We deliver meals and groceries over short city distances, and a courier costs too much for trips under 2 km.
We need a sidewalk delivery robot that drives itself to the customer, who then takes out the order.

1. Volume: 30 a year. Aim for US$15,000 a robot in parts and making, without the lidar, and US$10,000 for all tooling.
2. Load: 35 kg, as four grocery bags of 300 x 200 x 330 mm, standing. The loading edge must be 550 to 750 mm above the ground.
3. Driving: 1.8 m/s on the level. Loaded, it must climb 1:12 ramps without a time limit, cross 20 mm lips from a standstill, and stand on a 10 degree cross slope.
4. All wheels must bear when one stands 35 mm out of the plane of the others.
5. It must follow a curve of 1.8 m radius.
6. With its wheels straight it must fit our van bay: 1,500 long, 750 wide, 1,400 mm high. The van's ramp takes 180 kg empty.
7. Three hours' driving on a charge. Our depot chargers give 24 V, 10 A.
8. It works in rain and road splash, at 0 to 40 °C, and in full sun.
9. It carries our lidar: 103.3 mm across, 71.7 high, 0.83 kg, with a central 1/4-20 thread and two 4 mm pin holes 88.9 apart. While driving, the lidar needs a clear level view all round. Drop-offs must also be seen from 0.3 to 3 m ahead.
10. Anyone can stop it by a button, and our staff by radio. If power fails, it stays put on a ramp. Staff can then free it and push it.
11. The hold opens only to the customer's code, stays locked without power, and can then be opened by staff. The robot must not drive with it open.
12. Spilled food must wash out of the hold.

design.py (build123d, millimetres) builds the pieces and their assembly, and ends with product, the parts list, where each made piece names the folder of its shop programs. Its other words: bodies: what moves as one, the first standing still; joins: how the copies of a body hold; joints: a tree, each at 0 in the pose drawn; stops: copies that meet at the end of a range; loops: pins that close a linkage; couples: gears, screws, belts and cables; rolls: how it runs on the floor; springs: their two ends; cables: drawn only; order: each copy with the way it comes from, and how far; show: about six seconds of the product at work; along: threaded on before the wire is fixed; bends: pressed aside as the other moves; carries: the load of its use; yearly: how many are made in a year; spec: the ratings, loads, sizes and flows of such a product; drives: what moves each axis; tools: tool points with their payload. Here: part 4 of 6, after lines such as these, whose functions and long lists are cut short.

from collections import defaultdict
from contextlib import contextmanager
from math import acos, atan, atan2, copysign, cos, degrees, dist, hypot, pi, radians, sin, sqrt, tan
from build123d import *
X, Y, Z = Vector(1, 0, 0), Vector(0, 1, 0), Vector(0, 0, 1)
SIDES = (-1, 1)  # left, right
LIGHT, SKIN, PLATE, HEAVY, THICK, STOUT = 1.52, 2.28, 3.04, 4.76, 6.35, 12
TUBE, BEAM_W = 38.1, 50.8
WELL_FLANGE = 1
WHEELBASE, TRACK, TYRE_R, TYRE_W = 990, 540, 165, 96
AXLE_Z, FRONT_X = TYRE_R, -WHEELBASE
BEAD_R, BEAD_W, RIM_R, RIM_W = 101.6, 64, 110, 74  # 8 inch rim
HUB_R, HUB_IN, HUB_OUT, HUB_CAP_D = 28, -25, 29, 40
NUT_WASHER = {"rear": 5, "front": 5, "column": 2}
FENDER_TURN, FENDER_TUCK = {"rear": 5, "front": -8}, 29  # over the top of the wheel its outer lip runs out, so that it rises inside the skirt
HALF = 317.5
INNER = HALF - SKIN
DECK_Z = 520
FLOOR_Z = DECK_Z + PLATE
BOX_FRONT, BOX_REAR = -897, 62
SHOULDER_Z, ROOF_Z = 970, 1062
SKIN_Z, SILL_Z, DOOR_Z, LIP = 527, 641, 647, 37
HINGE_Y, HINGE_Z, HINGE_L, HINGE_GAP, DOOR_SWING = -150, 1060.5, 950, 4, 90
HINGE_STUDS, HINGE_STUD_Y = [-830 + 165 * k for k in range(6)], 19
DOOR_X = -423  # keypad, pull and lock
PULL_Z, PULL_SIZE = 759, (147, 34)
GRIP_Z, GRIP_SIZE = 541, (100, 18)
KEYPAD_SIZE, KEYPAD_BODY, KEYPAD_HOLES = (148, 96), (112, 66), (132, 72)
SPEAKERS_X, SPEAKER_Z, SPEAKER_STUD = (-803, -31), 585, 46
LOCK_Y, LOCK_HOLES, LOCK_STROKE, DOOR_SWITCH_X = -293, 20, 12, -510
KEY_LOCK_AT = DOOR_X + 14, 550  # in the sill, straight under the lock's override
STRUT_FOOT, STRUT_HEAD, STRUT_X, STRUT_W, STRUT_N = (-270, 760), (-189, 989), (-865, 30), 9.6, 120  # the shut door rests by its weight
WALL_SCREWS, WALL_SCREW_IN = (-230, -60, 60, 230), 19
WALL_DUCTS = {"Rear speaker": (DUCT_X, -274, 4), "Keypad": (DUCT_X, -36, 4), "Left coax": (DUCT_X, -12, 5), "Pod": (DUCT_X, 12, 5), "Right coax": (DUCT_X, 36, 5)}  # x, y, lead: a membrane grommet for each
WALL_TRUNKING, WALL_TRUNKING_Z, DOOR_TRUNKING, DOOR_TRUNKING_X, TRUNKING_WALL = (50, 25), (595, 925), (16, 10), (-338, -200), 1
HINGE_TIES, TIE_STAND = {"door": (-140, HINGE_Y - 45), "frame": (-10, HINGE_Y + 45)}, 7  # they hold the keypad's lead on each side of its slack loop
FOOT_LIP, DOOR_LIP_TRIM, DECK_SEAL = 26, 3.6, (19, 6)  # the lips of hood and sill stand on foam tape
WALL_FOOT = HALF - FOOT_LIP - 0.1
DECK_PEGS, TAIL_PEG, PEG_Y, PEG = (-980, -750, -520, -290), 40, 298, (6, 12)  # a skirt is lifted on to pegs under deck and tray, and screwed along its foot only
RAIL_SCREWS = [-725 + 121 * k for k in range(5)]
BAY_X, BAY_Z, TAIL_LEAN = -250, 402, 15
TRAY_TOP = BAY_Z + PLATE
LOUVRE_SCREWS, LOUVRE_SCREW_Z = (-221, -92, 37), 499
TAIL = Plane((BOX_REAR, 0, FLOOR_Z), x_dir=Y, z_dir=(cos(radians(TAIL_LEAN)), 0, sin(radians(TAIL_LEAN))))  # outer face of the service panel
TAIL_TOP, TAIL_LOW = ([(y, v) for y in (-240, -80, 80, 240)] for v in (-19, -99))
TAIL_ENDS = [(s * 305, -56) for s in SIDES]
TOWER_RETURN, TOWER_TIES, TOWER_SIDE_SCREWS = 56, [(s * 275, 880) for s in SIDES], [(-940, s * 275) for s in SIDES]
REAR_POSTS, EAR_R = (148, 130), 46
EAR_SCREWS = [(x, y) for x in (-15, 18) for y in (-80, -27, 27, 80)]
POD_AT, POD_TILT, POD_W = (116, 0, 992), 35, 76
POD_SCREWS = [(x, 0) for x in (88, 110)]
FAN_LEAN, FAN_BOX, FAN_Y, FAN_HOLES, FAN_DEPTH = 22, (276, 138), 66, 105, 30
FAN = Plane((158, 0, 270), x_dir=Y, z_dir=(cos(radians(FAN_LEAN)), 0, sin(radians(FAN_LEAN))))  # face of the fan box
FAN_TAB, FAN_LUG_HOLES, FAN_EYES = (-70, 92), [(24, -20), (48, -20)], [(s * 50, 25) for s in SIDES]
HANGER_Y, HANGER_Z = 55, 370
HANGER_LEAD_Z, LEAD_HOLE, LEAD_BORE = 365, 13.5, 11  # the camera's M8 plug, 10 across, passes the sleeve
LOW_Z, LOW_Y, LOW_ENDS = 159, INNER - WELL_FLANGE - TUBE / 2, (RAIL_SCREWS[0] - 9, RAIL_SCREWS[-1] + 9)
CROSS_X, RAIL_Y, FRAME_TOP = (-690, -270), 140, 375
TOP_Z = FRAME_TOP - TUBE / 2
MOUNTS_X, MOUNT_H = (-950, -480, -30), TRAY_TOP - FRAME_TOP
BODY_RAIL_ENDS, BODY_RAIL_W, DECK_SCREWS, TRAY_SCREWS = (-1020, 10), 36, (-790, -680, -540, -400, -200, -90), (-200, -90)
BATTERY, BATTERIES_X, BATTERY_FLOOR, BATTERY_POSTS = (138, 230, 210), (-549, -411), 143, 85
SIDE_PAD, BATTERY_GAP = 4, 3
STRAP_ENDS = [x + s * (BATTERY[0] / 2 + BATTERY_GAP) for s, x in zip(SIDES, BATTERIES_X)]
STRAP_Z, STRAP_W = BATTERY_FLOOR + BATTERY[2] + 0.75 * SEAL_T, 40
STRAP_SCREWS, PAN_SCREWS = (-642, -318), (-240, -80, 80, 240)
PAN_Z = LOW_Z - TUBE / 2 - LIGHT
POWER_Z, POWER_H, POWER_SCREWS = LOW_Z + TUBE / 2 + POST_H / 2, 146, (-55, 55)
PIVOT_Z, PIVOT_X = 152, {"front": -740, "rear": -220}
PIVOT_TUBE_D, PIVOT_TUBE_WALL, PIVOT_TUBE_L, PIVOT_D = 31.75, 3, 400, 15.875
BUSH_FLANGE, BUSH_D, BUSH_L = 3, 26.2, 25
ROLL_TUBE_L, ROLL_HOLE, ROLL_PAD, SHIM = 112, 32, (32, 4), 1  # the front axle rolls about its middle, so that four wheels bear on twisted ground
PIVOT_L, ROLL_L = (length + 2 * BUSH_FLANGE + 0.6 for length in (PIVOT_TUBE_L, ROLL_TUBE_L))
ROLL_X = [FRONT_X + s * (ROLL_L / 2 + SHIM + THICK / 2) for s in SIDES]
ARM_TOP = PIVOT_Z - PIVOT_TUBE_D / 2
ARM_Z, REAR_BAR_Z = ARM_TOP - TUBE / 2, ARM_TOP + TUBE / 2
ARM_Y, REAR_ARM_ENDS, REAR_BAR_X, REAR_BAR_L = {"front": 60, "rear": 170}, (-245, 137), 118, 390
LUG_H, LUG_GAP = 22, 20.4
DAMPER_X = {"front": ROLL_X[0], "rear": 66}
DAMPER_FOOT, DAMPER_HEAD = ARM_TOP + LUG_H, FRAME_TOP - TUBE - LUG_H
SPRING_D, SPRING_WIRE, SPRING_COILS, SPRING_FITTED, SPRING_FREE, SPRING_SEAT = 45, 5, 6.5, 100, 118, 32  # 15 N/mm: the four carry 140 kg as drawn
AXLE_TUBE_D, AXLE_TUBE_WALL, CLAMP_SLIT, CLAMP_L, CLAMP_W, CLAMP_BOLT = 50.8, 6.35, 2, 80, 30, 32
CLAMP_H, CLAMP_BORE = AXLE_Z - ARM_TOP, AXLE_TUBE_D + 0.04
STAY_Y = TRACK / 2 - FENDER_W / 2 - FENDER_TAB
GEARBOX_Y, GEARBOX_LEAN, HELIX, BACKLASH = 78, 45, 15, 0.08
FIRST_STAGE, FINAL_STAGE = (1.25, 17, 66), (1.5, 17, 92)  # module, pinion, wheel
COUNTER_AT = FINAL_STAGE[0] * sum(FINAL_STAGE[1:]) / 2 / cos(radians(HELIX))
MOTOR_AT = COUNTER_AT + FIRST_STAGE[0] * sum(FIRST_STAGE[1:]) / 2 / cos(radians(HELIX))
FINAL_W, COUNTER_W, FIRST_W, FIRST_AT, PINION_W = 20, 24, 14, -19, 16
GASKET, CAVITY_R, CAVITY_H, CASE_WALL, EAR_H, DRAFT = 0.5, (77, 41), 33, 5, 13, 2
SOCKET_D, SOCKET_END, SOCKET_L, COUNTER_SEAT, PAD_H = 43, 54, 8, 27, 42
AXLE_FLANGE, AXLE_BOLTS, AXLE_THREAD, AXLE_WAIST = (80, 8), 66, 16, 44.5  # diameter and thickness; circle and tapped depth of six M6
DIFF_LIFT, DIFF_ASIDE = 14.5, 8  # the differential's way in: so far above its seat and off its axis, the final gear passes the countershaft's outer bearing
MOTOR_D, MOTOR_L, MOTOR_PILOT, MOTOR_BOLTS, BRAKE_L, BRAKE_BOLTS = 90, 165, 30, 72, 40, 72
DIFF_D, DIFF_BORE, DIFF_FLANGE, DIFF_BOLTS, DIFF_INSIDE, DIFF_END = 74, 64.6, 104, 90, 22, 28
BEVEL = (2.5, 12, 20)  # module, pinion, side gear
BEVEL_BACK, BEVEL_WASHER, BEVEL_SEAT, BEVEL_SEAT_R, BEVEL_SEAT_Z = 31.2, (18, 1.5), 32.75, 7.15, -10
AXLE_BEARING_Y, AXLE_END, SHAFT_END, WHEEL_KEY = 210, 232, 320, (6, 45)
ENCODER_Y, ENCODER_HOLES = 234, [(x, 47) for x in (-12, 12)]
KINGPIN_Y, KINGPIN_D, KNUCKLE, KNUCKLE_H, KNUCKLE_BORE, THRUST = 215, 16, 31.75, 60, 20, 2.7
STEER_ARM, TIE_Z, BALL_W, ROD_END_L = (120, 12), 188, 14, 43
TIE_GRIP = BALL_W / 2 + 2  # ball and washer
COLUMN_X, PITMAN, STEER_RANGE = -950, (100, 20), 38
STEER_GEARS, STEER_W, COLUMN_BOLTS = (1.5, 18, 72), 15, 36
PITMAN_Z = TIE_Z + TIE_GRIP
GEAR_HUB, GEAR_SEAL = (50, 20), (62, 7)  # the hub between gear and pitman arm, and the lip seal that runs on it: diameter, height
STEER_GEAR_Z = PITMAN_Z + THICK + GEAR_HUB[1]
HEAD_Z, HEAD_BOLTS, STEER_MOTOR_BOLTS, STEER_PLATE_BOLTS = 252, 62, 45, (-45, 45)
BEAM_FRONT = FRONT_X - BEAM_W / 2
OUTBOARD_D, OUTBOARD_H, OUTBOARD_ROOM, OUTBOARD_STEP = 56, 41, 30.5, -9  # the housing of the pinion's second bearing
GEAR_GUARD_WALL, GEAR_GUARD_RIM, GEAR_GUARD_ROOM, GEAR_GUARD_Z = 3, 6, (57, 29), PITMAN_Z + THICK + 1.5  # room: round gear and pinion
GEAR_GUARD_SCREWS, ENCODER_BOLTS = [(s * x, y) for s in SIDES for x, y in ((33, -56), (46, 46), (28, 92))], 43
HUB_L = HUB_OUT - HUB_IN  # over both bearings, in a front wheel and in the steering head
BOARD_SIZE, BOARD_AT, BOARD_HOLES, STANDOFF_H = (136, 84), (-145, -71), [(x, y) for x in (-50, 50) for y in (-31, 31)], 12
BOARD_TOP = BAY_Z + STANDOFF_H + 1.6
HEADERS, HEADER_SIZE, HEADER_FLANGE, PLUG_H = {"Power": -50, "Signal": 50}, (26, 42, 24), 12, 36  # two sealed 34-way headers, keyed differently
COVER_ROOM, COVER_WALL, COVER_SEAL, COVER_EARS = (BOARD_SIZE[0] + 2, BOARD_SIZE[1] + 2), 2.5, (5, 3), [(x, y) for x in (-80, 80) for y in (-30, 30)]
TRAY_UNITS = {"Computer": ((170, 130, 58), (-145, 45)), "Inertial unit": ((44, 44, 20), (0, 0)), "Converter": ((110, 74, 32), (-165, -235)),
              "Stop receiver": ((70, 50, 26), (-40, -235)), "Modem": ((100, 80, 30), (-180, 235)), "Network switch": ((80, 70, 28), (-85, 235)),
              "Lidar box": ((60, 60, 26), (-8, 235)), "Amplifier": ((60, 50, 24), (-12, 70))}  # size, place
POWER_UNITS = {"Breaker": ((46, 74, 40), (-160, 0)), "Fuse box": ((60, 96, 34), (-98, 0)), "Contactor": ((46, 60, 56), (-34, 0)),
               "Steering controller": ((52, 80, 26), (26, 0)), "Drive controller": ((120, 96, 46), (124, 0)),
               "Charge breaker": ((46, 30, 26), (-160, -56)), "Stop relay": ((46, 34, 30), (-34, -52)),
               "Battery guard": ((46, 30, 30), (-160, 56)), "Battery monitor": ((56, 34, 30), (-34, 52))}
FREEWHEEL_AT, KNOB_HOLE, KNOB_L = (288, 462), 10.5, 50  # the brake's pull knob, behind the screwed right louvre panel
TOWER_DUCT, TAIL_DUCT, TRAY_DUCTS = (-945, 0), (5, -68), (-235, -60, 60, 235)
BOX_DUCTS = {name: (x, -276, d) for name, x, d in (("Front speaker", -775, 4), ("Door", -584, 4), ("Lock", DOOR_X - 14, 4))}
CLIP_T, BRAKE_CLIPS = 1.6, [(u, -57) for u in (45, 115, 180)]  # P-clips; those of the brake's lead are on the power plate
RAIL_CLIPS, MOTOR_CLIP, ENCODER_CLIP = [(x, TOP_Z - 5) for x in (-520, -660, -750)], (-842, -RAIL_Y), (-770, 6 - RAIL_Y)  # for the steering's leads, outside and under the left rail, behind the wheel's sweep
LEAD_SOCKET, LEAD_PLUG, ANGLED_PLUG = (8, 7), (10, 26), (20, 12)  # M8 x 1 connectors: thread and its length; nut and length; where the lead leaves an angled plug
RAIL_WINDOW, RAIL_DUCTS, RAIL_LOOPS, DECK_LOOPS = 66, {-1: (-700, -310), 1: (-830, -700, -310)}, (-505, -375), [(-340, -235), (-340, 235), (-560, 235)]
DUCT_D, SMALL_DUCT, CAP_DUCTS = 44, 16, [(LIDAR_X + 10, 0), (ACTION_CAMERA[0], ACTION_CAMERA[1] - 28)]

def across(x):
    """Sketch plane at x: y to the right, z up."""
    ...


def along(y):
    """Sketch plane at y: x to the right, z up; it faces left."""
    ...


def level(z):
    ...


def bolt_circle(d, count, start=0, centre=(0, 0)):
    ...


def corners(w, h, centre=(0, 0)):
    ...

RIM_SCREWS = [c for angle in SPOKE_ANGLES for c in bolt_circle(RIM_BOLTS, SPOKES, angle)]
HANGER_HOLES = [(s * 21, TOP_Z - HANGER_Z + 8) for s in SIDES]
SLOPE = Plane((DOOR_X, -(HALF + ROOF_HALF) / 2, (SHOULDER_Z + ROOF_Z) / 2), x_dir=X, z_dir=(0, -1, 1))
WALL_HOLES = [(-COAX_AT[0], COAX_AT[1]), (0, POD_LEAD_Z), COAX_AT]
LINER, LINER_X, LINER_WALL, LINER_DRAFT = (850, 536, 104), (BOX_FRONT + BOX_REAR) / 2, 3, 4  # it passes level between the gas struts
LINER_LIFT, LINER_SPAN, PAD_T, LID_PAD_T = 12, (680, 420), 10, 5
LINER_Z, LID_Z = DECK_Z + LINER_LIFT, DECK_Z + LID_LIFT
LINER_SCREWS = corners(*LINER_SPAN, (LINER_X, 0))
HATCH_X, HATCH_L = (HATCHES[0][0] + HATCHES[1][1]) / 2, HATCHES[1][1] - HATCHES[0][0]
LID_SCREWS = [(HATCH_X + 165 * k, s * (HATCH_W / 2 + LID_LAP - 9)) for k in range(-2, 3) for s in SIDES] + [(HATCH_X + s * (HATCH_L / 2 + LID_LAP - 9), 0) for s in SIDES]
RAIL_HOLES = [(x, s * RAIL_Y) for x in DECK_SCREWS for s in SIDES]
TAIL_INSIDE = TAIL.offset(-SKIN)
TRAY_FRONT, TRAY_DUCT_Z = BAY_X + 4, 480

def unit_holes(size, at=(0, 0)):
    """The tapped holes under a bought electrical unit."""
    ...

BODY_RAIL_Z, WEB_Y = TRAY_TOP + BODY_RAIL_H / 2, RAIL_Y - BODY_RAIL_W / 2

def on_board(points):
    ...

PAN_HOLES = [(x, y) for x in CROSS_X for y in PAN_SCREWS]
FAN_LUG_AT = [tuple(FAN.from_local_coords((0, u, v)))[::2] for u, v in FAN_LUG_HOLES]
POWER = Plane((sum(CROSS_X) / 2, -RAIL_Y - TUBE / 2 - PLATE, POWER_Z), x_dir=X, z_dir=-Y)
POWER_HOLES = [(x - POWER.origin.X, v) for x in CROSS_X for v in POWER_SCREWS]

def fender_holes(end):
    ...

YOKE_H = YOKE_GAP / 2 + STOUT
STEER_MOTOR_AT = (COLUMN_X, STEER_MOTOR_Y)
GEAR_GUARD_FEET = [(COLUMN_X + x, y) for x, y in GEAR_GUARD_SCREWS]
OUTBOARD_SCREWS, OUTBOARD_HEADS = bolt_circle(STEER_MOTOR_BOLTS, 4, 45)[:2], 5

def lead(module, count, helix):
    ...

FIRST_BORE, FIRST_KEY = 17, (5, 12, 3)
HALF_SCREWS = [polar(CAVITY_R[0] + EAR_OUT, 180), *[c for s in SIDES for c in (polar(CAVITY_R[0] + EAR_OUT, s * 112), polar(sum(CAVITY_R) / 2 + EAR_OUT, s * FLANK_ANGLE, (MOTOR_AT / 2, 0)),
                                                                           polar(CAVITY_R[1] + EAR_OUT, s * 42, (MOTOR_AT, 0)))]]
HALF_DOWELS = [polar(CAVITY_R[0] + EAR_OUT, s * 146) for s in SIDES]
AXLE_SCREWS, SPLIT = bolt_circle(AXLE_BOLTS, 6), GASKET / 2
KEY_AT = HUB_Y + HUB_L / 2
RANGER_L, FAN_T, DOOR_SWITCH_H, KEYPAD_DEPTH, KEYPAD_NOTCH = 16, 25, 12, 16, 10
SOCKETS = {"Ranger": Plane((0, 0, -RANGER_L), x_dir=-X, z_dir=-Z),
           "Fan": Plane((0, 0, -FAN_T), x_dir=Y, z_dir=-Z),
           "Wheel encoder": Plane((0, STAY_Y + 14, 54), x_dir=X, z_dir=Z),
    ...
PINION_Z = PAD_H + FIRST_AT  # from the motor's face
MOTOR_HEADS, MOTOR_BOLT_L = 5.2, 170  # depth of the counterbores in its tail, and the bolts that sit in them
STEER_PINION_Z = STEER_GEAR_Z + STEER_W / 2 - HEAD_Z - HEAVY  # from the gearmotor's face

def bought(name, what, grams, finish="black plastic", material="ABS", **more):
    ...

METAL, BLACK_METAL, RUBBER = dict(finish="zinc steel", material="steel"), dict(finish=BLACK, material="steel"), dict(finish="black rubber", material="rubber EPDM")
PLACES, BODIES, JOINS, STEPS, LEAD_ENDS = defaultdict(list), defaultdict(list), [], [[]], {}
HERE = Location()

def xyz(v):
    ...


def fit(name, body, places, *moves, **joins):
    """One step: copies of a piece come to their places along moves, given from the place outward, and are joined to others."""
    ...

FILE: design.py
def way_in(moves):
    if len(moves) == 1:
        return {"from": xyz(moves[0].normalized()), "travel": round(moves[0].length, 1)}
    return {"path": [xyz(m) for m in moves]} if moves else {}


def with_last(name, body, place):
    """The other part of a bought unit: it comes in the same step."""
    copies = fit(name, body, place)
    STEPS[-1].pop()
    STEPS[-1][-1]["put"] += copies
    return copies


def screwed_in(axis_point, turn_lead):
    """The last step slides helical teeth into mesh, so it turns as it goes."""
    STEPS[-1][-1].update(lead=round(turn_lead, 1), at=xyz(axis_point))


@contextmanager
def aside(name, *moves):
    """What is fitted inside is built on the bench, and comes in as one."""
    STEPS.append([])
    yield
    steps = STEPS.pop()
    STEPS[-1] += [{"group": name, "steps": steps}, {"put": ["@" + name], **way_in(moves)}]


def standing(point, way, x=None):
    """The place of a piece whose z points along way."""
    return Plane(point, x_dir=x, z_dir=way).location


def fasten(name, body, plane, points, way=None, travel=None, then=(), **joins):
    """Screws, nuts and the like on points of a plane; they come in against way, which is its normal if left out."""
    way = way or plane.z_dir
    length = float(name.rpartition("x")[2]) if "screw M" in name else 0
    return fit(name, body, [standing(plane.from_local_coords(p), way) for p in points], way * (travel or length + 15), *then, **joins)


def grommets(plane, points, hole, t, way=None, travel=20, lead=0):
    name = f"Grommet {hole}x{t:.2f}" + f"x{lead}" * (lead > 0)
    bought(name, f"rubber {'membrane ' * (lead > 0)}grommet for a {hole} hole in {t:.1f} sheet", hole / 10, **RUBBER)
    fasten(name, "frame", plane, points, way, travel)


def crush_sleeves(body, plane, points, tube, name="Crush sleeve"):
    """Welded in and ground flush; plane lies in the middle of the tube."""
    fasten(name, body, plane, points, travel=60, weld=[tube])


def clinch(body, plane, points, sheet, way=None):
    return fasten("Clinch nut M5", body, plane, points, way, travel=5, press=sheet)


def bearing(size, place, inner, outer, way, **seats):
    """inner, outer: the body of each ring; seats: what each ring is pressed on or into."""
    rings = fit(f"Inner ring {size}", inner, place, way, press=seats.get("on", []))
    rings += with_last(f"Outer ring {size}", outer, place)
    JOINS.extend([rings[1], seat, "press"] for seat in seats.get("into", []))
    return rings


def connect(lead, name, body, *then, angled=False):
    """Plugs a lead into the copy of a unit that was fitted last."""
    face = Plane(PLACES[name][-1] * SOCKETS[name].location)
    fit("Angled plug" if angled else "Lead plug", body, face.location, face.z_dir * (12 if then else 30), *then)
    LEAD_ENDS[lead] = (face.from_local_coords((ANGLED_PLUG[0], 0, ANGLED_PLUG[1])), face.x_dir) if angled else (face.offset(LEAD_PLUG[1]).origin, face.z_dir)


def hand(s):
    return "left" if s < 0 else "right"


def to_side(s):
    """Turns what is drawn for the right side to side s."""
    return Rot(0, 0, 90 - 90 * s)


CROSSWISE = Rot(0, 0, 90)
CLIPS = {"Steering motor": (6, [*(standing((x, -RAIL_Y - TUBE / 2, z), -Y, X) for x, z in RAIL_CLIPS), standing((*MOTOR_CLIP, FRAME_TOP - TUBE), -Z, Y)]),
         "Steering angle": (4, [standing((*ENCODER_CLIP, FRAME_TOP - TUBE), -Z, -X)]),
         "Brake": (5, [standing(POWER.from_local_coords(at), -Y, -X) for at in BRAKE_CLIPS]),
         "Freewheel": (5, [standing((CROSS_X[1], RAIL_Y + TUBE / 2, POWER_Z + POWER_SCREWS[1]), Y, X)])}  # the lead's diameter, and the places of its clips
LUG_OFFSETS = (LUG_GAP / 2 + HEAVY, -LUG_GAP / 2)


def damper_lugs(end, body, z, tip, s, tube):
    fit("Damper lug", body, [standing((DAMPER_X[end], s * ARM_Y[end] + y, z), -Y, tip) for y in LUG_OFFSETS], tip * 50, weld=tube)


def damper_bolt(end, body, z, s):
    y, grip = s * ARM_Y[end], LUG_GAP / 2 + HEAVY
    fasten("Damper bolt", body, along(y + s * (30 - grip)), [(DAMPER_X[end], z)], s * Y, 45)
    fasten("Locknut M8", body, along(y - s * grip), [(DAMPER_X[end], z)], -s * Y)


def build_frame():
    """MIG welded in a jig."""
    rail = fit("Lower rail", "frame", Pos(0, -LOW_Y, LOW_Z))
    crosses = fit("Lower cross", "frame", [Pos(x, 0, LOW_Z) * CROSSWISE for x in CROSS_X], Z * 50, weld=rail)
    fit("Lower rail", "frame", Pos(0, LOW_Y, LOW_Z) * Rot(180, 0, 0), Y * 50, weld=crosses)
    tray = fit("Battery tray", "frame", HERE, Z * 60, weld=crosses)
    posts = []
    for x, cross, end, out in zip(CROSS_X, crosses, PIVOT_X, (-X, X)):
        lugs = [standing((PIVOT_X[end], s * (PIVOT_L / 2 + SHIM + THICK / 2) + out.X * THICK / 2, PIVOT_Z), -out.X * Y, out) for s in SIDES]
        fit("Pivot lug", "frame", lugs, out * 50, weld=[cross])
        posts.append(fit("Post", "frame", [Pos(x, s * RAIL_Y, POWER_Z) * to_side(-s) * Rot(0, 90, 0) for s in SIDES], Z * 50, weld=[cross]))
    rails = [fit(f"Upper rail {hand(s)}", "frame", Pos(0, s * RAIL_Y, TOP_Z), Z * 50, weld=pair)[0] for s, pair in zip(SIDES, zip(*posts))]
    upper_crosses = fit("Upper cross", "frame", [Pos(x, 0, TOP_Z) * CROSSWISE for x in (DAMPER_X["front"], *CROSS_X)], Z * 50, weld=rails)
    tail = fit("Tail cross", "frame", Pos(DAMPER_X["rear"], 0, TOP_Z) * CROSSWISE, X * 50, weld=rails)
    for s, upper in zip(SIDES, rails):
        crush_sleeves("frame", level(TOP_Z), [(x, s * RAIL_Y) for x in MOUNTS_X], upper)
        damper_lugs("front", "frame", DAMPER_HEAD, -Z, s, upper_crosses[:1])
        damper_lugs("rear", "frame", DAMPER_HEAD, -Z, s, tail)
        fit("Fan lug", "frame", along(s * (FAN_BOX[0] / 2 - SKIN - THICK / 2) + THICK / 2).location, Z * -50, weld=tail)
    clinch("frame", level(BATTERY_FLOOR - SKIN), [(x, 0) for x in STRAP_SCREWS], tray, -Z)
    for s in SIDES:
        fasten("Well nut", "frame", along(s * (INNER - WELL_FLANGE)), [(x, LOW_Z) for x in RAIL_SCREWS], s * Y, 20)
    for x, cross, pair in zip(CROSS_X, crosses, posts):
        fasten("Rivet nut", "frame", level(PAN_Z + LIGHT), [(x, y) for y in PAN_SCREWS], -Z, crimp=[cross])
        fasten("Rivet nut", "frame", along(-RAIL_Y - TUBE / 2), [(x, POWER_Z + v) for v in POWER_SCREWS], crimp=pair[:1])
    back = across(DAMPER_X["rear"] + TUBE / 2)
    fasten("Rivet nut", "frame", back, [(HANGER_Y + u, HANGER_Z + v) for u, v in HANGER_HOLES], crimp=tail)
    fasten("Cable sleeve", "frame", back, [(HANGER_Y, HANGER_LEAD_Z)], travel=50, glue=tail)
    for lead, tube in (("Steering motor", rails[0]), ("Steering angle", rails[0]), ("Freewheel", posts[1][1])):
        for place in CLIPS[lead][1]:
            fasten("Rivet nut", "frame", Plane(place), [(0, 0)], crimp=[tube])
    mounts = [(x, s * RAIL_Y) for x in MOUNTS_X for s in SIDES]
    fasten("Isolator", "frame", level(FRAME_TOP), mounts)
    fasten("Washer M8", "frame", level(FRAME_TOP - TUBE), mounts, -Z)
    fasten("Cap screw M8x50", "frame", level(FRAME_TOP - TUBE - 1.6), mounts, -Z)


def fit_pivot(end, arms):
    """Welds the pivot tube across the arms."""
    return fit("Pivot tube", f"{end} swing", standing((PIVOT_X[end], 0, PIVOT_Z), Y), Z * 50, weld=arms)


def fit_pivot_shaft(end, tube):
    for s in SIDES:
        fit("Pivot bush", f"{end} swing", standing((PIVOT_X[end], s * (PIVOT_TUBE_L / 2 + BUSH_FLANGE), PIVOT_Z), -s * Y), s * Y * 40, press=tube)
    fit("Pivot shaft", "frame", standing((PIVOT_X[end], -PIVOT_L / 2, PIVOT_Z), Y), Y * 430)


def fit_dampers(end):
    for s in SIDES:
        name, place = f"{end} {hand(s)} damper", Pos(DAMPER_X[end], s * ARM_Y[end], DAMPER_FOOT)
        with aside(name, Z * 200):
            fit("Damper case", name, place)
            with_last("Damper rod", name + " rod", place)
            with_last("Bump buffer", name + " rod", place)
            fit("Coil spring", "frame", place * Pos(0, 0, SPRING_SEAT), Z * -160)
            fit("Preload ring", name, place, Z * -60)
        damper_bolt(end, f"{end} swing", DAMPER_FOOT, s)


def hang(end):
    for s in SIDES:
        fit("Shim", "frame", standing((PIVOT_X[end], s * PIVOT_L / 2, PIVOT_Z), s * Y), Z * -50)
        fasten("Cap screw M10x25", "frame", along(s * (PIVOT_L / 2 + SHIM + THICK)), [(PIVOT_X[end], PIVOT_Z)], s * Y)
        damper_bolt(end, "frame", DAMPER_HEAD, s)


GEARBOX = Plane((0, GEARBOX_Y, AXLE_Z), x_dir=(-cos(radians(GEARBOX_LEAN)), 0, sin(radians(GEARBOX_LEAN))), z_dir=Y)
AXLE_AXIS, COUNTER_AXIS, MOTOR_AXIS = (GEARBOX.location * Pos(x, 0, 0) for x in (0, COUNTER_AT, MOTOR_AT))
OVER = Rot(180, 0, 0)


def on_axle(s, y=0):
    """Along the rear axle toward side s."""
    return standing((0, s * y, AXLE_Z), s * Y, GEARBOX.x_dir)


def bolt_axle_tube(s):
    """The flange is bedded in sealant, which isn't drawn"""
    tube = fit(f"Axle tube {hand(s)}", "rear swing", on_axle(s), s * Y * 40)
    fasten("Cap screw M6x20", "rear swing", GEARBOX.offset(s * (SOCKET_END + AXLE_FLANGE[1])), AXLE_SCREWS, s * Y)
    return tube


def build_transaxle():
    swing = "rear swing"
    inner = fit("Gearbox motor half", swing, AXLE_AXIS * OVER)
    tubes = bolt_axle_tube(-1)
    face = MOTOR_AXIS * Pos(0, 0, -PAD_H)
    with aside("motor", Y * -50):
        fit("Motor case", swing, face)
        rotor = with_last("Motor rotor", "motor", face)
        fit("Key 3x12", "motor", face * standing((3.2, 0, PINION_Z), X, Z), GEARBOX.x_dir * 10)
        fit("Motor pinion", "motor", MOTOR_AXIS * Pos(0, 0, FIRST_AT), Y * 30, press=rotor)
    fasten("Motor bolt", swing, GEARBOX.offset(MOTOR_HEADS - PAD_H - MOTOR_L), bolt_circle(MOTOR_BOLTS, 4, 45, (MOTOR_AT, 0)), -Y, MOTOR_BOLT_L + 15)
    fit("Brake", swing, face * Pos(0, 0, -MOTOR_L), Y * -30)
    with_last("Brake disc", "motor", face * Pos(0, 0, -MOTOR_L))
    fasten("Cap screw M4x50", swing, GEARBOX.offset(-PAD_H - MOTOR_L - BRAKE_L), bolt_circle(BRAKE_BOLTS, 3, 0, (MOTOR_AT, 0)), -Y)
    with aside("countershaft", Y * 60):
        counter = fit("Countershaft", "countershaft", COUNTER_AXIS)
        fit("Key 5x12", "countershaft", COUNTER_AXIS * standing((FIRST_BORE / 2 - FIRST_KEY[2], 0, FIRST_AT - 0.5), X, Z), GEARBOX.x_dir * 10)
        fit("First gear", "countershaft", COUNTER_AXIS * Pos(0, 0, FIRST_AT), Y * -30, press=counter)
        bearing(6002, COUNTER_AXIS * OVER * Pos(0, 0, COUNTER_SEAT), "countershaft", swing, Y * -20, on=counter)
        bearing(6002, COUNTER_AXIS * Pos(0, 0, COUNTER_SEAT), "countershaft", swing, Y * 20, on=counter)
    screwed_in(COUNTER_AXIS.position, -lead(FIRST_STAGE[0], FIRST_STAGE[2], HELIX))
    with aside("differential", Y * DIFF_LIFT, GEARBOX.x_dir * -DIFF_ASIDE, Y * 100):
        case = fit("Differential case", "differential", AXLE_AXIS)
        fit("Side gear", "left rear wheel", AXLE_AXIS * OVER, Y * 60)
        for s, body in zip(SIDES, ("first bevel", "second bevel")):
            fit("Thrust washer", "differential", AXLE_AXIS * Rot(0, 90 * s, 0) * Pos(0, 0, BEVEL_SEAT - BEVEL_WASHER[1]), Y * 60)
            fit("Bevel pinion", body, AXLE_AXIS * Rot(0, 90 * s, 0) * Rot(0, 0, 180 / BEVEL[1]), Y * 60)
        fit("Cross pin", "differential", AXLE_AXIS * Rot(0, 90, 0), GEARBOX.x_dir * 90)
        fit("Side gear", "right rear wheel", AXLE_AXIS, Y * 30)
        fit("Final gear", "differential", AXLE_AXIS, Y * -70)
        cap = fit("Differential cap", "differential", AXLE_AXIS, Y * 20)
        fasten("Button screw M6x30", "differential", GEARBOX.offset(DIFF_END), bolt_circle(DIFF_BOLTS, 6, 30))
        bearing(6005, AXLE_AXIS * OVER * Pos(0, 0, CAVITY_H), "differential", swing, Y * -20, on=case)
        bearing(6005, AXLE_AXIS * Pos(0, 0, CAVITY_H), "differential", swing, Y * 20, on=cap)
    screwed_in(AXLE_AXIS.position, lead(FINAL_STAGE[0], FINAL_STAGE[2], HELIX))
    fasten("Dowel", swing, GEARBOX.offset(-12), HALF_DOWELS, travel=30, press=inner)
    fit("Gearbox gasket", swing, AXLE_AXIS, Y * 60)
    fit("Gearbox outer half", swing, AXLE_AXIS, Y * 60)
    fasten("Cap screw M6x25", swing, GEARBOX.offset(EAR_H), HALF_SCREWS)
    tubes += bolt_axle_tube(1)
    for s, tube in zip(SIDES, tubes):
        body, out = f"{hand(s)} rear wheel", s * Y
        fit("Axle clamp", swing, standing((0, s * ARM_Y["rear"] + CLAMP_W / 2, AXLE_Z), -Y, X), out * 90, clamp=[tube])
        with aside(f"{hand(s)} half shaft", out * 330):
            shaft = fit(f"Half shaft {hand(s)}", body, on_axle(s))
            bearing(6004, on_axle(s, AXLE_BEARING_Y), body, swing, out * 120, on=shaft)
        fit("Circlip", swing, on_axle(s, AXLE_BEARING_Y + 12), out * 110)
        fit("Shaft seal", swing, on_axle(s, AXLE_END - 7), out * 110, press=[tube])
        collar = fit("Seal sleeve", body, on_axle(s), out * 110)
        fit("Magnet ring", body, on_axle(s, ENCODER_Y), out * 100, glue=collar)
        fit("Key 6x45", body, on_axle(s) * standing((6.5, 0, KEY_AT), X, Z), GEARBOX.x_dir * 20)


def build_rear_swing():
    swing = "rear swing"
    bar = fit("Rear bar", swing, Pos(REAR_BAR_X, 0, REAR_BAR_Z) * CROSSWISE)
    arms = fit("Rear arm", swing, [Pos(0, s * ARM_Y["rear"], ARM_Z) for s in SIDES], Z * -50, weld=bar)
    tube = fit_pivot("rear", arms)
    for s, arm in zip(SIDES, arms):
        crush_sleeves(swing, level(ARM_Z), [(x * CLAMP_BOLT, s * ARM_Y["rear"]) for x in SIDES], arm)
        damper_lugs("rear", swing, DAMPER_FOOT, Z, s, [arm])
    fit_pivot_shaft("rear", tube)
    with aside("transaxle", Z * 250):
        build_transaxle()
    for s in SIDES:
        place = Pos(0, 0, AXLE_Z) * to_side(s)
        with aside(f"{hand(s)} rear stay", Z * 200):
            fit("Rear stay", swing, place)
            fit("Wheel encoder", swing, place, s * Y * 30)
            fasten("Button screw M4x10", swing, along(s * (STAY_Y - PLATE)), [(x, AXLE_Z + z) for x, z in ENCODER_HOLES], -s * Y)
            connect(f"{hand(s).title()} wheel", "Wheel encoder", swing)
    bolts = [(x * CLAMP_BOLT, s * ARM_Y["rear"]) for x in SIDES for s in SIDES]
    fasten("Cap screw M8x110", swing, level(AXLE_Z + CLAMP_H + PLATE), bolts)
    fasten("Locknut M8", swing, level(ARM_TOP - TUBE), bolts, -Z)
    fit_dampers("rear")


def knuckle_at(s):
    return Vector(FRONT_X, s * KINGPIN_Y, AXLE_Z)


def tie_ends(s):
    return Vector(COLUMN_X + PITMAN[0], s * PITMAN[1], TIE_Z), Vector(FRONT_X + STEER_ARM[0], s * (KINGPIN_Y - STEER_ARM[1]), TIE_Z)


def build_steering_unit():
    axle, top, head = "front axle", HEAD_Z + HEAVY, Pos(COLUMN_X, 0, HEAD_Z)
    fit("Steering plate", axle, HERE)
    housing = fit("Steering head", axle, head, Z * 30)
    fasten("Button screw M5x12", axle, level(HEAD_Z), bolt_circle(HEAD_BOLTS, 4, 45, (COLUMN_X, 0)), -Z)
    bearing(6202, head, "column", axle, Z * -20, into=housing)
    fit("Bearing spacer", "column", head * Pos(0, 0, 11), Z * 60)
    bearing(6202, head * Pos(0, 0, HUB_L - 11), "column", axle, Z * 20, into=housing)
    motor = Pos(*STEER_MOTOR_AT, top)
    with aside("steering motor", Z * 60):
        fit("Steering gearmotor", axle, motor)
        output = with_last("Steering output", "steering pinion", motor)
        fit("Key 4x14", "steering pinion", motor * standing((3.5, 0, STEER_PINION_Z), X, Z), X * 10)
        fit("Steering pinion", "steering pinion", Pos(*STEER_MOTOR_AT, STEER_GEAR_Z), Z * -30, press=output)
    motor_bolts = bolt_circle(STEER_MOTOR_BOLTS, 4, 45, STEER_MOTOR_AT)
    fasten("Button screw M5x12", axle, level(HEAD_Z), motor_bolts[2:], -Z, 60)
    column = fit("Steering column", "column", head, Z * -130)
    fit("Bearing washer", "column", head * Pos(0, 0, HUB_L), Z * 40)
    fasten("Locknut M12", "column", level(HEAD_Z + HUB_L + NUT_WASHER["column"]), [(COLUMN_X, 0)], travel=40)
    gear = fit("Steering gear", "column", Pos(COLUMN_X, 0, STEER_GEAR_Z), Z * -30)
    with aside("pinion housing", Z * -50):
        outboard = fit("Pinion housing", axle, Pos(*STEER_MOTOR_AT, HEAD_Z))
        ring, _ = bearing(6001, Pos(*STEER_MOTOR_AT, HEAD_Z - OUTBOARD_H), "steering pinion", axle, Z * -20, into=outboard)
    JOINS.append([ring, *output, "glue"])  # retaining compound keeps the slip-fitted ring from creeping on the shaft
    fasten("Cap screw M5x50", axle, level(HEAD_Z - OUTBOARD_H + OUTBOARD_HEADS), motor_bolts[:2], -Z)
    hub = fit("Gear hub", "column", Pos(COLUMN_X, 0, PITMAN_Z + THICK), Z * -30)
    fit("Guard gasket", axle, head * Pos(0, 0, -GASKET / 2), Z * -70)
    with aside("gear guard", Z * -70):
        guard = fit("Gear guard", axle, head)
        fasten("Insert M4x6", axle, level(HEAD_Z - GASKET), GEAR_GUARD_FEET, press=guard)
        fit("Hub seal", axle, Pos(COLUMN_X, 0, GEAR_GUARD_Z + GEAR_SEAL[1]) * OVER, Z * -20, press=guard)
    fasten("Button screw M4x10", axle, level(top), GEAR_GUARD_FEET)
    arm = fit("Pitman arm", "column", Pos(COLUMN_X, 0, PITMAN_Z), Z * -30)
    fasten("Spring pin", "column", level(PITMAN_Z), bolt_circle(COLUMN_BOLTS, 2, 0, (COLUMN_X, 0)), -Z, 50, press=gear + hub + arm)
    fasten("Cap screw M6x50", "column", level(PITMAN_Z), bolt_circle(COLUMN_BOLTS, 4, 45, (COLUMN_X, 0)), -Z)
    fit("Encoder gasket", axle, head * Pos(0, 0, HUB_L + GASKET / 2), Z * 40)
    fit("Steering encoder", axle, head * Pos(0, 0, HUB_L + GASKET), Z * 40)
    JOINS.append([*with_last("Encoder magnet", "column", head * Pos(0, 0, HUB_L + 19)), *column, "glue"])
    fasten("Cap screw M3x10", axle, level(HEAD_Z + HUB_L + GASKET + 3), bolt_circle(ENCODER_BOLTS, 2, 0, (COLUMN_X, 0)), travel=50)
    connect("Steering angle", "Steering encoder", axle)


def build_front_axle():
    axle = "front axle"
    beam = fit("Axle beam", axle, Pos(FRONT_X, 0, AXLE_Z) * CROSSWISE)
    crush_sleeves(axle, across(FRONT_X), [(y, AXLE_Z) for y in STEER_PLATE_BOLTS], *beam, "Beam sleeve")
    tube = fit("Roll tube", axle, standing((FRONT_X, 0, AXLE_Z), X), X * 100, weld=beam)
    for s in SIDES:
        fit("Yoke", axle, Pos(knuckle_at(s)) * to_side(s), s * Y * 50, weld=beam)
        fit("Pivot bush", axle, standing((FRONT_X + s * (ROLL_TUBE_L / 2 + BUSH_FLANGE), 0, AXLE_Z), -s * X), s * X * 40, press=tube)
    fit("Roll shaft", "front swing", standing((FRONT_X - ROLL_L / 2, 0, AXLE_Z), X), X * 130)
    for s in SIDES:
        body, centre = f"{hand(s)} knuckle", knuckle_at(s)
        with aside(body, s * Y * 80):
            knuckle = fit("Knuckle", body, Pos(centre))
            fit("Stub axle", body, standing(centre, s * Y), s * Y * 30, weld=knuckle)
            arm = fit("Steering arm", body, standing((FRONT_X, centre.Y, TIE_Z - TIE_GRIP - THICK / 2), s * Z, X), X * 30, weld=knuckle)
            fit("Front stay", body, standing((FRONT_X, s * (STAY_Y - PLATE / 2) + PLATE / 2, AXLE_Z), -Y, X), Z * 30, weld=arm)
            for up in SIDES:
                fit("Kingpin bush", body, standing(centre + Z * up * (KNUCKLE_H / 2 + THRUST), -up * Z), Z * up * 25, press=knuckle)
        fasten("Grease nipple", body, across(FRONT_X - KNUCKLE / 2), [(centre.Y, AXLE_Z)], -X, 30)
        fit("Kingpin", axle, Pos(centre), Z * -110)
        fasten("Locknut M12", axle, level(AXLE_Z + YOKE_H), [(FRONT_X, centre.Y)], travel=20, then=[X * -60])
    with aside("steering unit", Z * 200):
        build_steering_unit()
    bolts = [(y, AXLE_Z) for y in STEER_PLATE_BOLTS]
    fasten("Cap screw M8x70", axle, across(BEAM_FRONT - HEAVY), bolts, -X)
    fasten("Locknut M8", axle, across(BEAM_FRONT + BEAM_W), bolts)
    for s in SIDES:
        body, (inner, outer) = f"{hand(s)} tie rod", tie_ends(s)
        way = (outer - inner).normalized()
        with aside(body, X * 60):
            fit("Tie rod", body, standing((inner + outer) / 2, way))
            for end, ball, out in ((inner, "column", -way), (outer, f"{hand(s)} knuckle", way)):
                fit("Thin nut M10", body, standing(end - out * ROD_END_L, -out), out * 40)
                fit("Rod end", body, standing(end, Z, -out), out * 30)
                with_last("Rod end ball", ball, Pos(end))
        for end, owner, up in ((inner, "column", -1), (outer, f"{hand(s)} knuckle", 1)):
            fit("Washer M10", owner, standing(end - Z * up * BALL_W / 2, -up * Z), X * 60)
            fasten("Cap screw M10x35", owner, level(TIE_Z + up * BALL_W / 2), [(end.X, end.Y)], up * Z, 40)
            fasten("Locknut M10", owner, level(TIE_Z - up * (TIE_GRIP + THICK)), [(end.X, end.Y)], -up * Z)

def build_front_swing():
    """A narrow cradle, in which the front axle rolls."""
    swing = "front swing"
    arms = fit("Front arm", swing, Pos(0, -ARM_Y["front"], ARM_Z))
    crosses = fit("Roll cross", swing, [Pos(x, 0, ARM_Z) * CROSSWISE for x in ROLL_X], Z * 50, weld=arms)
    arms += fit("Front arm", swing, Pos(0, ARM_Y["front"], ARM_Z), Y * 50, weld=crosses)
    tube = fit_pivot("front", arms)
    for s, x, cross, arm in zip(SIDES, ROLL_X, crosses, arms):
        fit("Roll lug", swing, standing((x - THICK / 2, 0, AXLE_Z), X, Z), Z * 50, weld=[cross])
        damper_lugs("front", swing, DAMPER_FOOT, Z, s, [arm])
    for s, arm in zip(SIDES, arms):
        fit("Roll pad", swing, Pos(FRONT_X, s * ARM_Y["front"], ARM_TOP), Z * 50, glue=[arm])
    fit_pivot_shaft("front", tube)
    with aside("front axle", Z * 200):
        build_front_axle()
    for s, x in zip(SIDES, ROLL_X):
        fit("Shim", swing, standing((FRONT_X + s * ROLL_L / 2, 0, AXLE_Z), s * X), Z * 50 if s < 0 else Y * -130)
        fasten("Cap screw M10x25", swing, across(x + s * THICK / 2), [(0, AXLE_Z)], s * X, 48, then=[Z * -100])
    fit_dampers("front")


def fit_wheels():
    for end, x in (("rear", 0), ("front", FRONT_X)):
        for s in SIDES:
            body, out, centre = f"{hand(s)} {end} wheel", s * Y, Vector(x, s * TRACK / 2, AXLE_Z)
            carrier, place = "rear swing" if end == "rear" else f"{hand(s)} knuckle", standing(centre, out, GEARBOX.x_dir)
            screws = [(x + u, AXLE_Z + v) for u, v in fender_holes(end)]
            with aside(f"{hand(s)} {end} fender", out * 130):
                fender = fit(f"Fender {hand(s)}", carrier, Pos(centre) * Rot(0, -FENDER_TURN[end], 0))
                fasten("Insert M5x8", carrier, along(s * STAY_Y), screws, -out, press=fender)
            from_below = {"travel": STAY_Y - PLATE, "then": [Z * -260]} if end == "rear" else {}
            fasten("Button screw M5x10", carrier, along(s * (STAY_Y - PLATE)), screws, -out, **from_below)
            with aside(body, out * 140):
                rim = fit(f"{end.title()} wheel", body, place)
                fit("Tyre", body, place, out * -110, press=rim)
                fit("Rim ring", body, place * Pos(0, 0, -BEAD_W / 2), out * -40)
                fasten("Button screw M5x16", body, Plane(place).offset(-BEAD_W / 2 - HEAVY), RIM_SCREWS, -out)
                if end == "front":
                    bearing(6004, place * Pos(0, 0, HUB_IN), carrier, body, out * -30, into=rim)
                    fit("Wheel spacer", carrier, place * Pos(0, 0, HUB_IN + 12), out * 70)
                    bearing(6004, place * Pos(0, 0, HUB_OUT - 12), carrier, body, out * 30, into=rim)
            shaft, seat = body if end == "rear" else carrier, place * Pos(0, 0, HUB_OUT + NUT_WASHER[end])
            fit("Hub washer" if end == "rear" else "Axle washer", shaft, place * Pos(0, 0, HUB_OUT), out * 40)
            nut = fit("Locknut M12", shaft, seat, out * 40)
            fit("Hub cap", shaft, seat, out * 40, press=nut)


def fit_units(units, plane, thickness):
    for name, (size, at) in units.items():
        fit(name, "frame", plane.location * Pos(*at), plane.z_dir * 130)
        fasten("Button screw M4x10", "frame", plane.offset(-thickness), unit_holes(size, at), -plane.z_dir)


MOTOR_LEAD_Z = POWER_Z + POWER_UNITS["Drive controller"][0][1] / 2 - 12


def fit_power():
    for s in SIDES:
        pads = [standing((x, s * (BATTERY[1] / 2 + BATTERY_GAP), BATTERY_FLOOR + 13), -s * Y, X) for x in BATTERIES_X]
        fit("Side pad", "frame", pads, s * Y * -20, Z * 300, glue=["Battery tray-1"])
    for x in BATTERIES_X:
        fit("Battery", "frame", Pos(x, 0, BATTERY_FLOOR), Z * 300)
    with aside("battery strap", Z * 300):
        strap = fit("Battery strap", "frame", HERE)
        fit("Battery pad", "frame", Pos(sum(BATTERIES_X) / 2, 0, STRAP_Z), Y * 50, glue=strap)
        fit("Side pad", "frame", [standing((x, 0, BATTERY_FLOOR + BATTERY[2] / 2), -s * X, Y) for s, x in zip(SIDES, STRAP_ENDS)], Y * 50, glue=strap)
    fasten("Button screw M5x10", "frame", level(BATTERY_FLOOR + SKIN), [(x, 0) for x in STRAP_SCREWS], travel=300)
    with aside("power plate", Y * -250):
        plate = fit("Power plate", "frame", POWER.location)
        clinch("frame", POWER.offset(-PLATE), BRAKE_CLIPS, plate, Y)
        fit_units(POWER_UNITS, POWER, PLATE)
    fasten("Button screw M5x16", "frame", POWER, POWER_HOLES, travel=200)
    fit("Rail loop", "frame", standing((CROSS_X[1] + TUBE / 2, -RAIL_Y, MOTOR_LEAD_Z), X, Y), Y * -250, glue=["Post-3"])
    for d, places in CLIPS.values():
        for face in map(Plane, places):
            fit(f"P-clip {d}", "frame", face.location, face.z_dir * 20)
            fasten("Button screw M5x10", "frame", face.offset(CLIP_T), [(0, 0)])
    fit("Belly pan", "frame", Pos(0, 0, PAN_Z), Z * -40)
    fasten("Button screw M5x16", "frame", level(PAN_Z), PAN_HOLES, -Z)


def fit_tail():
    face = Plane((DAMPER_X["rear"] + TUBE / 2, HANGER_Y, HANGER_Z), x_dir=Y, z_dir=X)
    hanger = fit("Camera hanger", "frame", face.location, X * 100)
    fasten("Button screw M5x16", "frame", face.offset(5), HANGER_HOLES, travel=100)
    fit("Rear camera", "frame", face.offset(29).location, X * 60, glue=hanger)
    with aside("fan box", FAN.z_dir * 120):
        box = fit("Fan box", "frame", FAN.location)
        for s in SIDES:
            fit("Fan", "frame", FAN.location * Pos(s * FAN_Y, 0, -SKIN), FAN.z_dir * -70)
            fasten("Button screw M4x35", "frame", FAN, corners(FAN_HOLES, FAN_HOLES, (s * FAN_Y, 0)))
            fasten("Locknut M4", "frame", FAN.offset(-SKIN - FAN_T), corners(FAN_HOLES, FAN_HOLES, (s * FAN_Y, 0)), -FAN.z_dir, 40)
            connect(f"{hand(s).title()} fan", "Fan", "frame", angled=True)
        fit("Ranger", "frame", FAN.location * Pos(*FAN_TAB), FAN.z_dir * 30, glue=box)
        connect("Tail ranger", "Ranger", "frame", angled=True)
    for s in SIDES:
        fasten("Button screw M5x8", "frame", along(s * FAN_BOX[0] / 2), FAN_LUG_AT, s * Y)


def fit_board(tray):
    floor, sockets = Pos(*BOARD_AT, TRAY_TOP), {name: Pos(BOARD_AT[0] + u, BOARD_AT[1], BOARD_TOP) for name, u in HEADERS.items()}
    fit("Cover seal", "frame", floor, Z * 130, glue=tray)
    with aside("interface board", Z * 130):
        board = fit("Interface board", "frame", Pos(*BOARD_AT, BAY_Z + STANDOFF_H))
        headers = {name: fit(f"{name} header", "frame", place, Z * 30, solder=board) for name, place in sockets.items()}
    fasten("Button screw M3x6", "frame", level(BOARD_TOP), on_board(BOARD_HOLES), travel=130)
    with aside("board cover", Z * 130):
        cover = fit("Board cover", "frame", floor)
        fasten("Insert M4x6", "frame", level(TRAY_TOP), on_board(COVER_EARS), -Z, press=cover)
    fasten("Button screw M4x8", "frame", level(BAY_Z), on_board(COVER_EARS), -Z)
    for name, place in sockets.items():
        fit(f"{name} plug", "frame", place, Z * 130, press=headers[name])


def build_body_frame():
    tray = fit("Electronics tray", "frame", HERE)
    clinch("frame", TAIL_INSIDE.offset(-PLATE), TAIL_LOW + TAIL_ENDS, tray, -TAIL.z_dir)
    fasten("Peg", "frame", level(TRAY_TOP), [(TAIL_PEG, s * PEG_Y) for s in SIDES], press=tray)
    fasten("Standoff M3x12", "frame", level(BAY_Z), on_board(BOARD_HOLES), travel=20, press=tray)
    grommets(across(TRAY_FRONT), [(y, TRAY_DUCT_Z) for y in TRAY_DUCTS], DUCT_D, PLATE)
    grommets(level(BAY_Z), [TAIL_DUCT], DUCT_D, PLATE)
    fasten("Release knob", "frame", across(TRAY_FRONT + PLATE), [FREEWHEEL_AT], travel=KNOB_L + 10)
    fasten("Thin nut M10x1", "frame", across(TRAY_FRONT), [FREEWHEEL_AT], -X, KNOB_L + 5)
    fit_board(tray)
    fit_units(TRAY_UNITS, level(TRAY_TOP), PLATE)
    for s in SIDES:
        with aside(f"{hand(s)} body rail", Z * 130):
            rail = fit("Body rail", "frame", Pos(0, s * RAIL_Y, BODY_RAIL_Z) * Rot(90 - 90 * s, 0, 0))
            grommets(along(s * WEB_Y), [(x, BODY_RAIL_Z) for x in RAIL_DUCTS[s]], RAIL_WINDOW, SKIN, s * Y, 60)
            fit("Rail loop", "frame", [standing((x, s * (WEB_Y + SKIN), BODY_RAIL_Z), s * Y, X) for x in RAIL_LOOPS], s * Y * 60, glue=rail)
            clinch("frame", level(DECK_Z - SKIN), [(x, s * RAIL_Y) for x in DECK_SCREWS], rail, -Z)
            clinch("frame", level(TRAY_TOP + SKIN), [(x, s * RAIL_Y) for x in TRAY_SCREWS], rail)
    fasten("Button screw M5x8", "frame", level(BAY_Z), [(x, s * RAIL_Y) for x in TRAY_SCREWS for s in SIDES], -Z)


def fit_deck():
    with aside("body frame", Z * 150):
        build_body_frame()
    for s in SIDES:
        fasten("Button screw M8x12", "frame", level(TRAY_TOP + SKIN), [(x, s * RAIL_Y) for x in MOUNTS_X], travel=60, then=[s * Y * 45, Z * 100])
    with aside("deck", Z * 60):
        deck = fit("Deck", "frame", HERE)
        fasten("Peg", "frame", level(FLOOR_Z), [(x, s * PEG_Y) for x in DECK_PEGS for s in SIDES], press=deck)
        fasten("Standoff M5x12", "frame", level(DECK_Z), LINER_SCREWS, travel=15, press=deck)
        fasten("Standoff M5x6", "frame", level(DECK_Z), LID_SCREWS, travel=15, press=deck)
        fit("Foam pad", "frame", [Pos(LINER_X, s * LINER_SPAN[1] / 2, FLOOR_Z) for s in SIDES], Z * 30, glue=deck)
        fit("Deck seal", "frame", [Pos(LINER_X, s * (WALL_FOOT + DECK_SEAL[0] / 2), FLOOR_Z) for s in SIDES], Z * 30, glue=deck)
        for x, y, d in BOX_DUCTS.values():
            grommets(level(DECK_Z), [(x, y)], SMALL_DUCT, PLATE, lead=d)
        fit("Deck loop", "frame", [standing((*at, DECK_Z), -Z, X) for at in DECK_LOOPS], Z * -50, glue=deck)
        clinch("frame", TAIL_INSIDE.offset(-PLATE), TAIL_TOP, deck, -TAIL.z_dir)
        for s in SIDES:
            clinch("frame", along(s * (INNER - PLATE)), [(x, LOUVRE_SCREW_Z) for x in LOUVRE_SCREWS], deck, -s * Y)
    fasten("Button screw M5x10", "frame", level(FLOOR_Z), RAIL_HOLES)
    with aside("hatch lid", Z * 30):
        lid = fit("Hatch lid", "frame", Pos(0, 0, LID_Z))
        fit("Lid seal", "frame", Pos(HATCH_X, 0, LID_Z), Z * -30, glue=lid)
        fit("Lid pad", "frame", Pos(HATCH_X, 0, LID_Z + LIGHT), Z * 30, glue=lid)
    fasten("Button screw M5x6", "frame", level(LID_Z + LIGHT), LID_SCREWS)
    fit("Liner", "frame", Pos(LINER_X, 0, LINER_Z), Z * 30)  # lifts out by the door
    fasten("Nylon washer M5", "frame", level(LINER_Z + LINER_WALL), LINER_SCREWS, travel=130)  # they seal the liner's floor
    fasten("Button screw M5x10", "frame", level(LINER_Z + LINER_WALL + 1), LINER_SCREWS, travel=130)


def studs(body, plane, points, sheet):
    return fasten("Stud M4x10", body, plane, points, travel=15, press=sheet)


def build_door():
    door = fit("Door", "door", HERE)
    fit("Door rib", "door", [across(x).location for x in (STRUT_X[0] - THICK, STRUT_X[1])], Y * 60, weld=door)
    studs("door", Plane((0, 0, ROOF_Z), x_dir=X, z_dir=-Z), [(x, HINGE_STUD_Y - HINGE_Y) for x in HINGE_STUDS], door)
    fit("Door pull", "door", standing((DOOR_X, -HALF, PULL_Z), -Y, X), Y * -40, glue=door)
    fit("Door magnet", "door", Pos(DOOR_SWITCH_X, LOCK_Y, DOOR_Z + SKIN), Y * 60, glue=door)
    fit("Keypad", "door", SLOPE.location, SLOPE.z_dir * 40)
    with_last("Keypad face", "door", SLOPE.location)
    fasten("Button screw M4x8", "door", SLOPE.offset(-SKIN), corners(*KEYPAD_HOLES), -SLOPE.z_dir)
    connect("Keypad", "Keypad", "door", -SLOPE.z_dir * 40)
    fit("Door trunking", "door", standing(SLOPE.from_local_coords((DOOR_TRUNKING_X[0] - DOOR_X, 0, -SKIN)), -SLOPE.z_dir, X), -SLOPE.z_dir * 30, glue=door)
    fit("Lead tie", "door", standing((*HINGE_TIES["door"], ROOF_Z - SKIN), -Z, X), Z * -30, glue=door)


def strut_at(x, inward):
    """Rod downward, so that its oil damps the end of the stroke."""
    head, foot = Vector(0, *STRUT_HEAD), Vector(0, *STRUT_FOOT)
    way = (foot - head).normalized()
    return standing(head + X * (x + 5 * inward), way, way.cross(X))


def build_box():
    """TIG welded, and fitted out from below."""
    hood = fit("Hood", "frame", HERE)
    walls = fit("Front wall", "frame", HERE, X * -60, weld=hood) + fit("Rear wall", "frame", HERE, X * 60, weld=hood)
    sill = fit("Sill", "frame", HERE, Y * -60, weld=walls)
    for wall, x, inward in zip(walls, (BOX_FRONT, BOX_REAR), (1, -1)):
        fit("Strut boss", "frame", standing((x + inward * SKIN, *STRUT_FOOT), inward * X), inward * X * 30, Y * -100, weld=[wall])
    for wall, x, inward in zip(walls, (BOX_FRONT, BOX_REAR), (1, -1)):
        clinch("frame", level(FLOOR_Z + SKIN), [(x + inward * WALL_SCREW_IN, y) for y in WALL_SCREWS], [wall])
        fit("Door seal", "frame", Pos(x + SKIN * (inward > 0), 0, 0), Y * -200, glue=[wall])
    clinch("frame", level(ROOF_Z - SKIN), EAR_SCREWS, hood, -Z)
    studs("frame", Plane((0, 0, ROOF_Z), x_dir=X, z_dir=-Z), [(x, -HINGE_STUD_Y - HINGE_Y) for x in HINGE_STUDS], hood)
    inside = Plane((0, -HALF, 0), x_dir=X, z_dir=Y)
    speaker_studs = [(x + s * SPEAKER_STUD, -SPEAKER_Z) for x in SPEAKERS_X for s in SIDES]
    studs("frame", inside, speaker_studs, sill)
    fit("Speaker", "frame", [standing((x, -INNER, SPEAKER_Z), Y, X) for x in SPEAKERS_X], Y * 60, Z * -150)
    fasten("Locknut M4", "frame", inside.offset(SKIN + 2), speaker_studs, travel=60, then=[Z * -150])
    lock = Pos(DOOR_X, LOCK_Y, SILL_Z - SKIN)
    fit("Lock", "frame", lock, Z * -30, Y * 60, Z * -150)
    with_last("Lock bolt", "bolt", lock)
    connect("Lock", "Lock", "frame", Y * 60, Z * -150)
    fasten("Button screw M4x10", "frame", level(SILL_Z), [(DOOR_X + s * LOCK_HOLES, LOCK_Y) for s in SIDES], then=[Y * -60])
    fit("Key lock", "frame", standing((KEY_LOCK_AT[0], -HALF, KEY_LOCK_AT[1]), -Y, X), Y * -50, glue=sill)  # bonded, so that it can't be twisted round
    fasten("Panel nut", "frame", inside.offset(SKIN), [(KEY_LOCK_AT[0], -KEY_LOCK_AT[1])], travel=60, then=[Z * -150])
    fit("Door switch", "frame", Pos(DOOR_SWITCH_X, LOCK_Y, SILL_Z - SKIN) * OVER, Z * -30, Y * 60, Z * -150, glue=sill)
    connect("Door", "Door switch", "frame", Y * 60, Z * -150)
    fit("Sill seal", "frame", Pos(LINER_X, 11.5 - HALF, SILL_Z), Z * 20, Y * -40, glue=sill)
    fit("Rear grip", "frame", standing((BOX_REAR, 0, GRIP_Z), X, Y), X * 30, glue=walls[1:])
    grommets(across(BOX_REAR - SKIN), WALL_HOLES, SMALL_DUCT, SKIN, lead=5)
    fit("Wall trunking", "frame", standing((BOX_REAR - SKIN, 0, WALL_TRUNKING_Z[0]), -X, Z), X * -60, Z * -450, glue=walls[1:])
    fit("Lead tie", "frame", standing((*HINGE_TIES["frame"], ROOF_Z - SKIN), -Z, X), Z * -600, glue=hood)
    hinge = Pos(0, HINGE_Y, HINGE_Z)
    fit("Fixed leaf", "frame", hinge, Z * -120, Y * -250)
    with_last("Moving leaf", "door", hinge)
    under = level(ROOF_Z - SKIN - 1.5)
    fasten("Locknut M4", "frame", under, [(x, HINGE_Y + HINGE_STUD_Y) for x in HINGE_STUDS], -Z, 600)
    with aside("door", Z * 30, Y * -250):
        build_door()
    fasten("Locknut M4", "door", under, [(x, HINGE_Y - HINGE_STUD_Y) for x in HINGE_STUDS], -Z, 600)
    for name, x, inward in zip(("front strut", "rear strut"), STRUT_X, (1, -1)):
        moves = inward * X * 100, Y * 100, Z * -600
        fit("Strut tube", name, strut_at(x, inward), *moves)
        with_last("Strut rod", name + " rod", strut_at(x, inward))
        for body, at in (("frame", STRUT_FOOT), ("door", STRUT_HEAD)):
            fit("Strut bolt", body, standing((x + 10 * inward, *at), inward * X), *moves)


def fit_antennas(name, at, z):
    points = [(at[0], s * at[1]) for s in SIDES]
    fasten(name, "frame", level(z + HEAVY), points, travel=30)
    fasten("Thin nut M16x1.5", "frame", level(z), points, -Z, 30)


def fit_box():
    with aside("cargo box", Z * 200):
        build_box()
        fit("Tower gasket", "frame", HERE, X * -30, glue=["Front wall-1"])
        with aside("tower", X * -200):
            build_tower()
        for s, tie in zip(SIDES, TOWER_TIES):
            fasten("Button screw M5x10", "frame", across(BOX_FRONT + SKIN), [tie], travel=14, then=[s * Y * -60, Z * -200, X * 100, Z * -400])
    fasten("Button screw M5x10", "frame", level(DECK_Z), [(BOX_FRONT + WALL_SCREW_IN, y) for y in WALL_SCREWS] + TOWER_SIDE_SCREWS, -Z)
    fasten("Button screw M5x10", "frame", level(DECK_Z), [(BOX_REAR - WALL_SCREW_IN, y) for y in WALL_SCREWS], -Z, 40, then=[X * 120])
    for x, y, d in WALL_DUCTS.values():
        grommets(level(FLOOR_Z + SKIN), [(x, y)], SMALL_DUCT, PLATE + SKIN, -Z, lead=d)
    pod = Pos(POD_AT) * Rot(0, POD_TILT, 0)
    with aside("antenna plate", Z * 150):
        fit("Antenna plate", "frame", Pos(0, 0, ROOF_Z))
        fit_antennas("Antenna", REAR_POSTS, ROOF_Z)
        with aside("pod fork", Z * -30):
            fork = fit("Pod fork", "frame", Pos(POD_AT[0], 0, ROOF_Z))
            clinch("frame", level(ROOF_Z - SKIN), POD_SCREWS, fork, -Z)
        fasten("Button screw M5x10", "frame", level(ROOF_Z + HEAVY), POD_SCREWS)
        with aside("pod", Z * -100):
            shell = fit("Camera pod", "frame", pod)
            for s in SIDES:
                fasten("Insert M5x8", "frame", along(s * POD_W / 2), [POD_AT[::2]], s * Y, press=shell)
            look = Vector(cos(radians(POD_TILT)), 0, -sin(radians(POD_TILT)))
            fit("Rear camera", "frame", standing(Vector(POD_AT) + look * 52, look), look * 40, glue=shell)
        for s in SIDES:
            fasten("Button screw M5x10", "frame", along(s * (POD_W / 2 + SKIN)), [POD_AT[::2]], s * Y)
    fasten("Button screw M5x10", "frame", level(ROOF_Z + HEAVY), EAR_SCREWS)
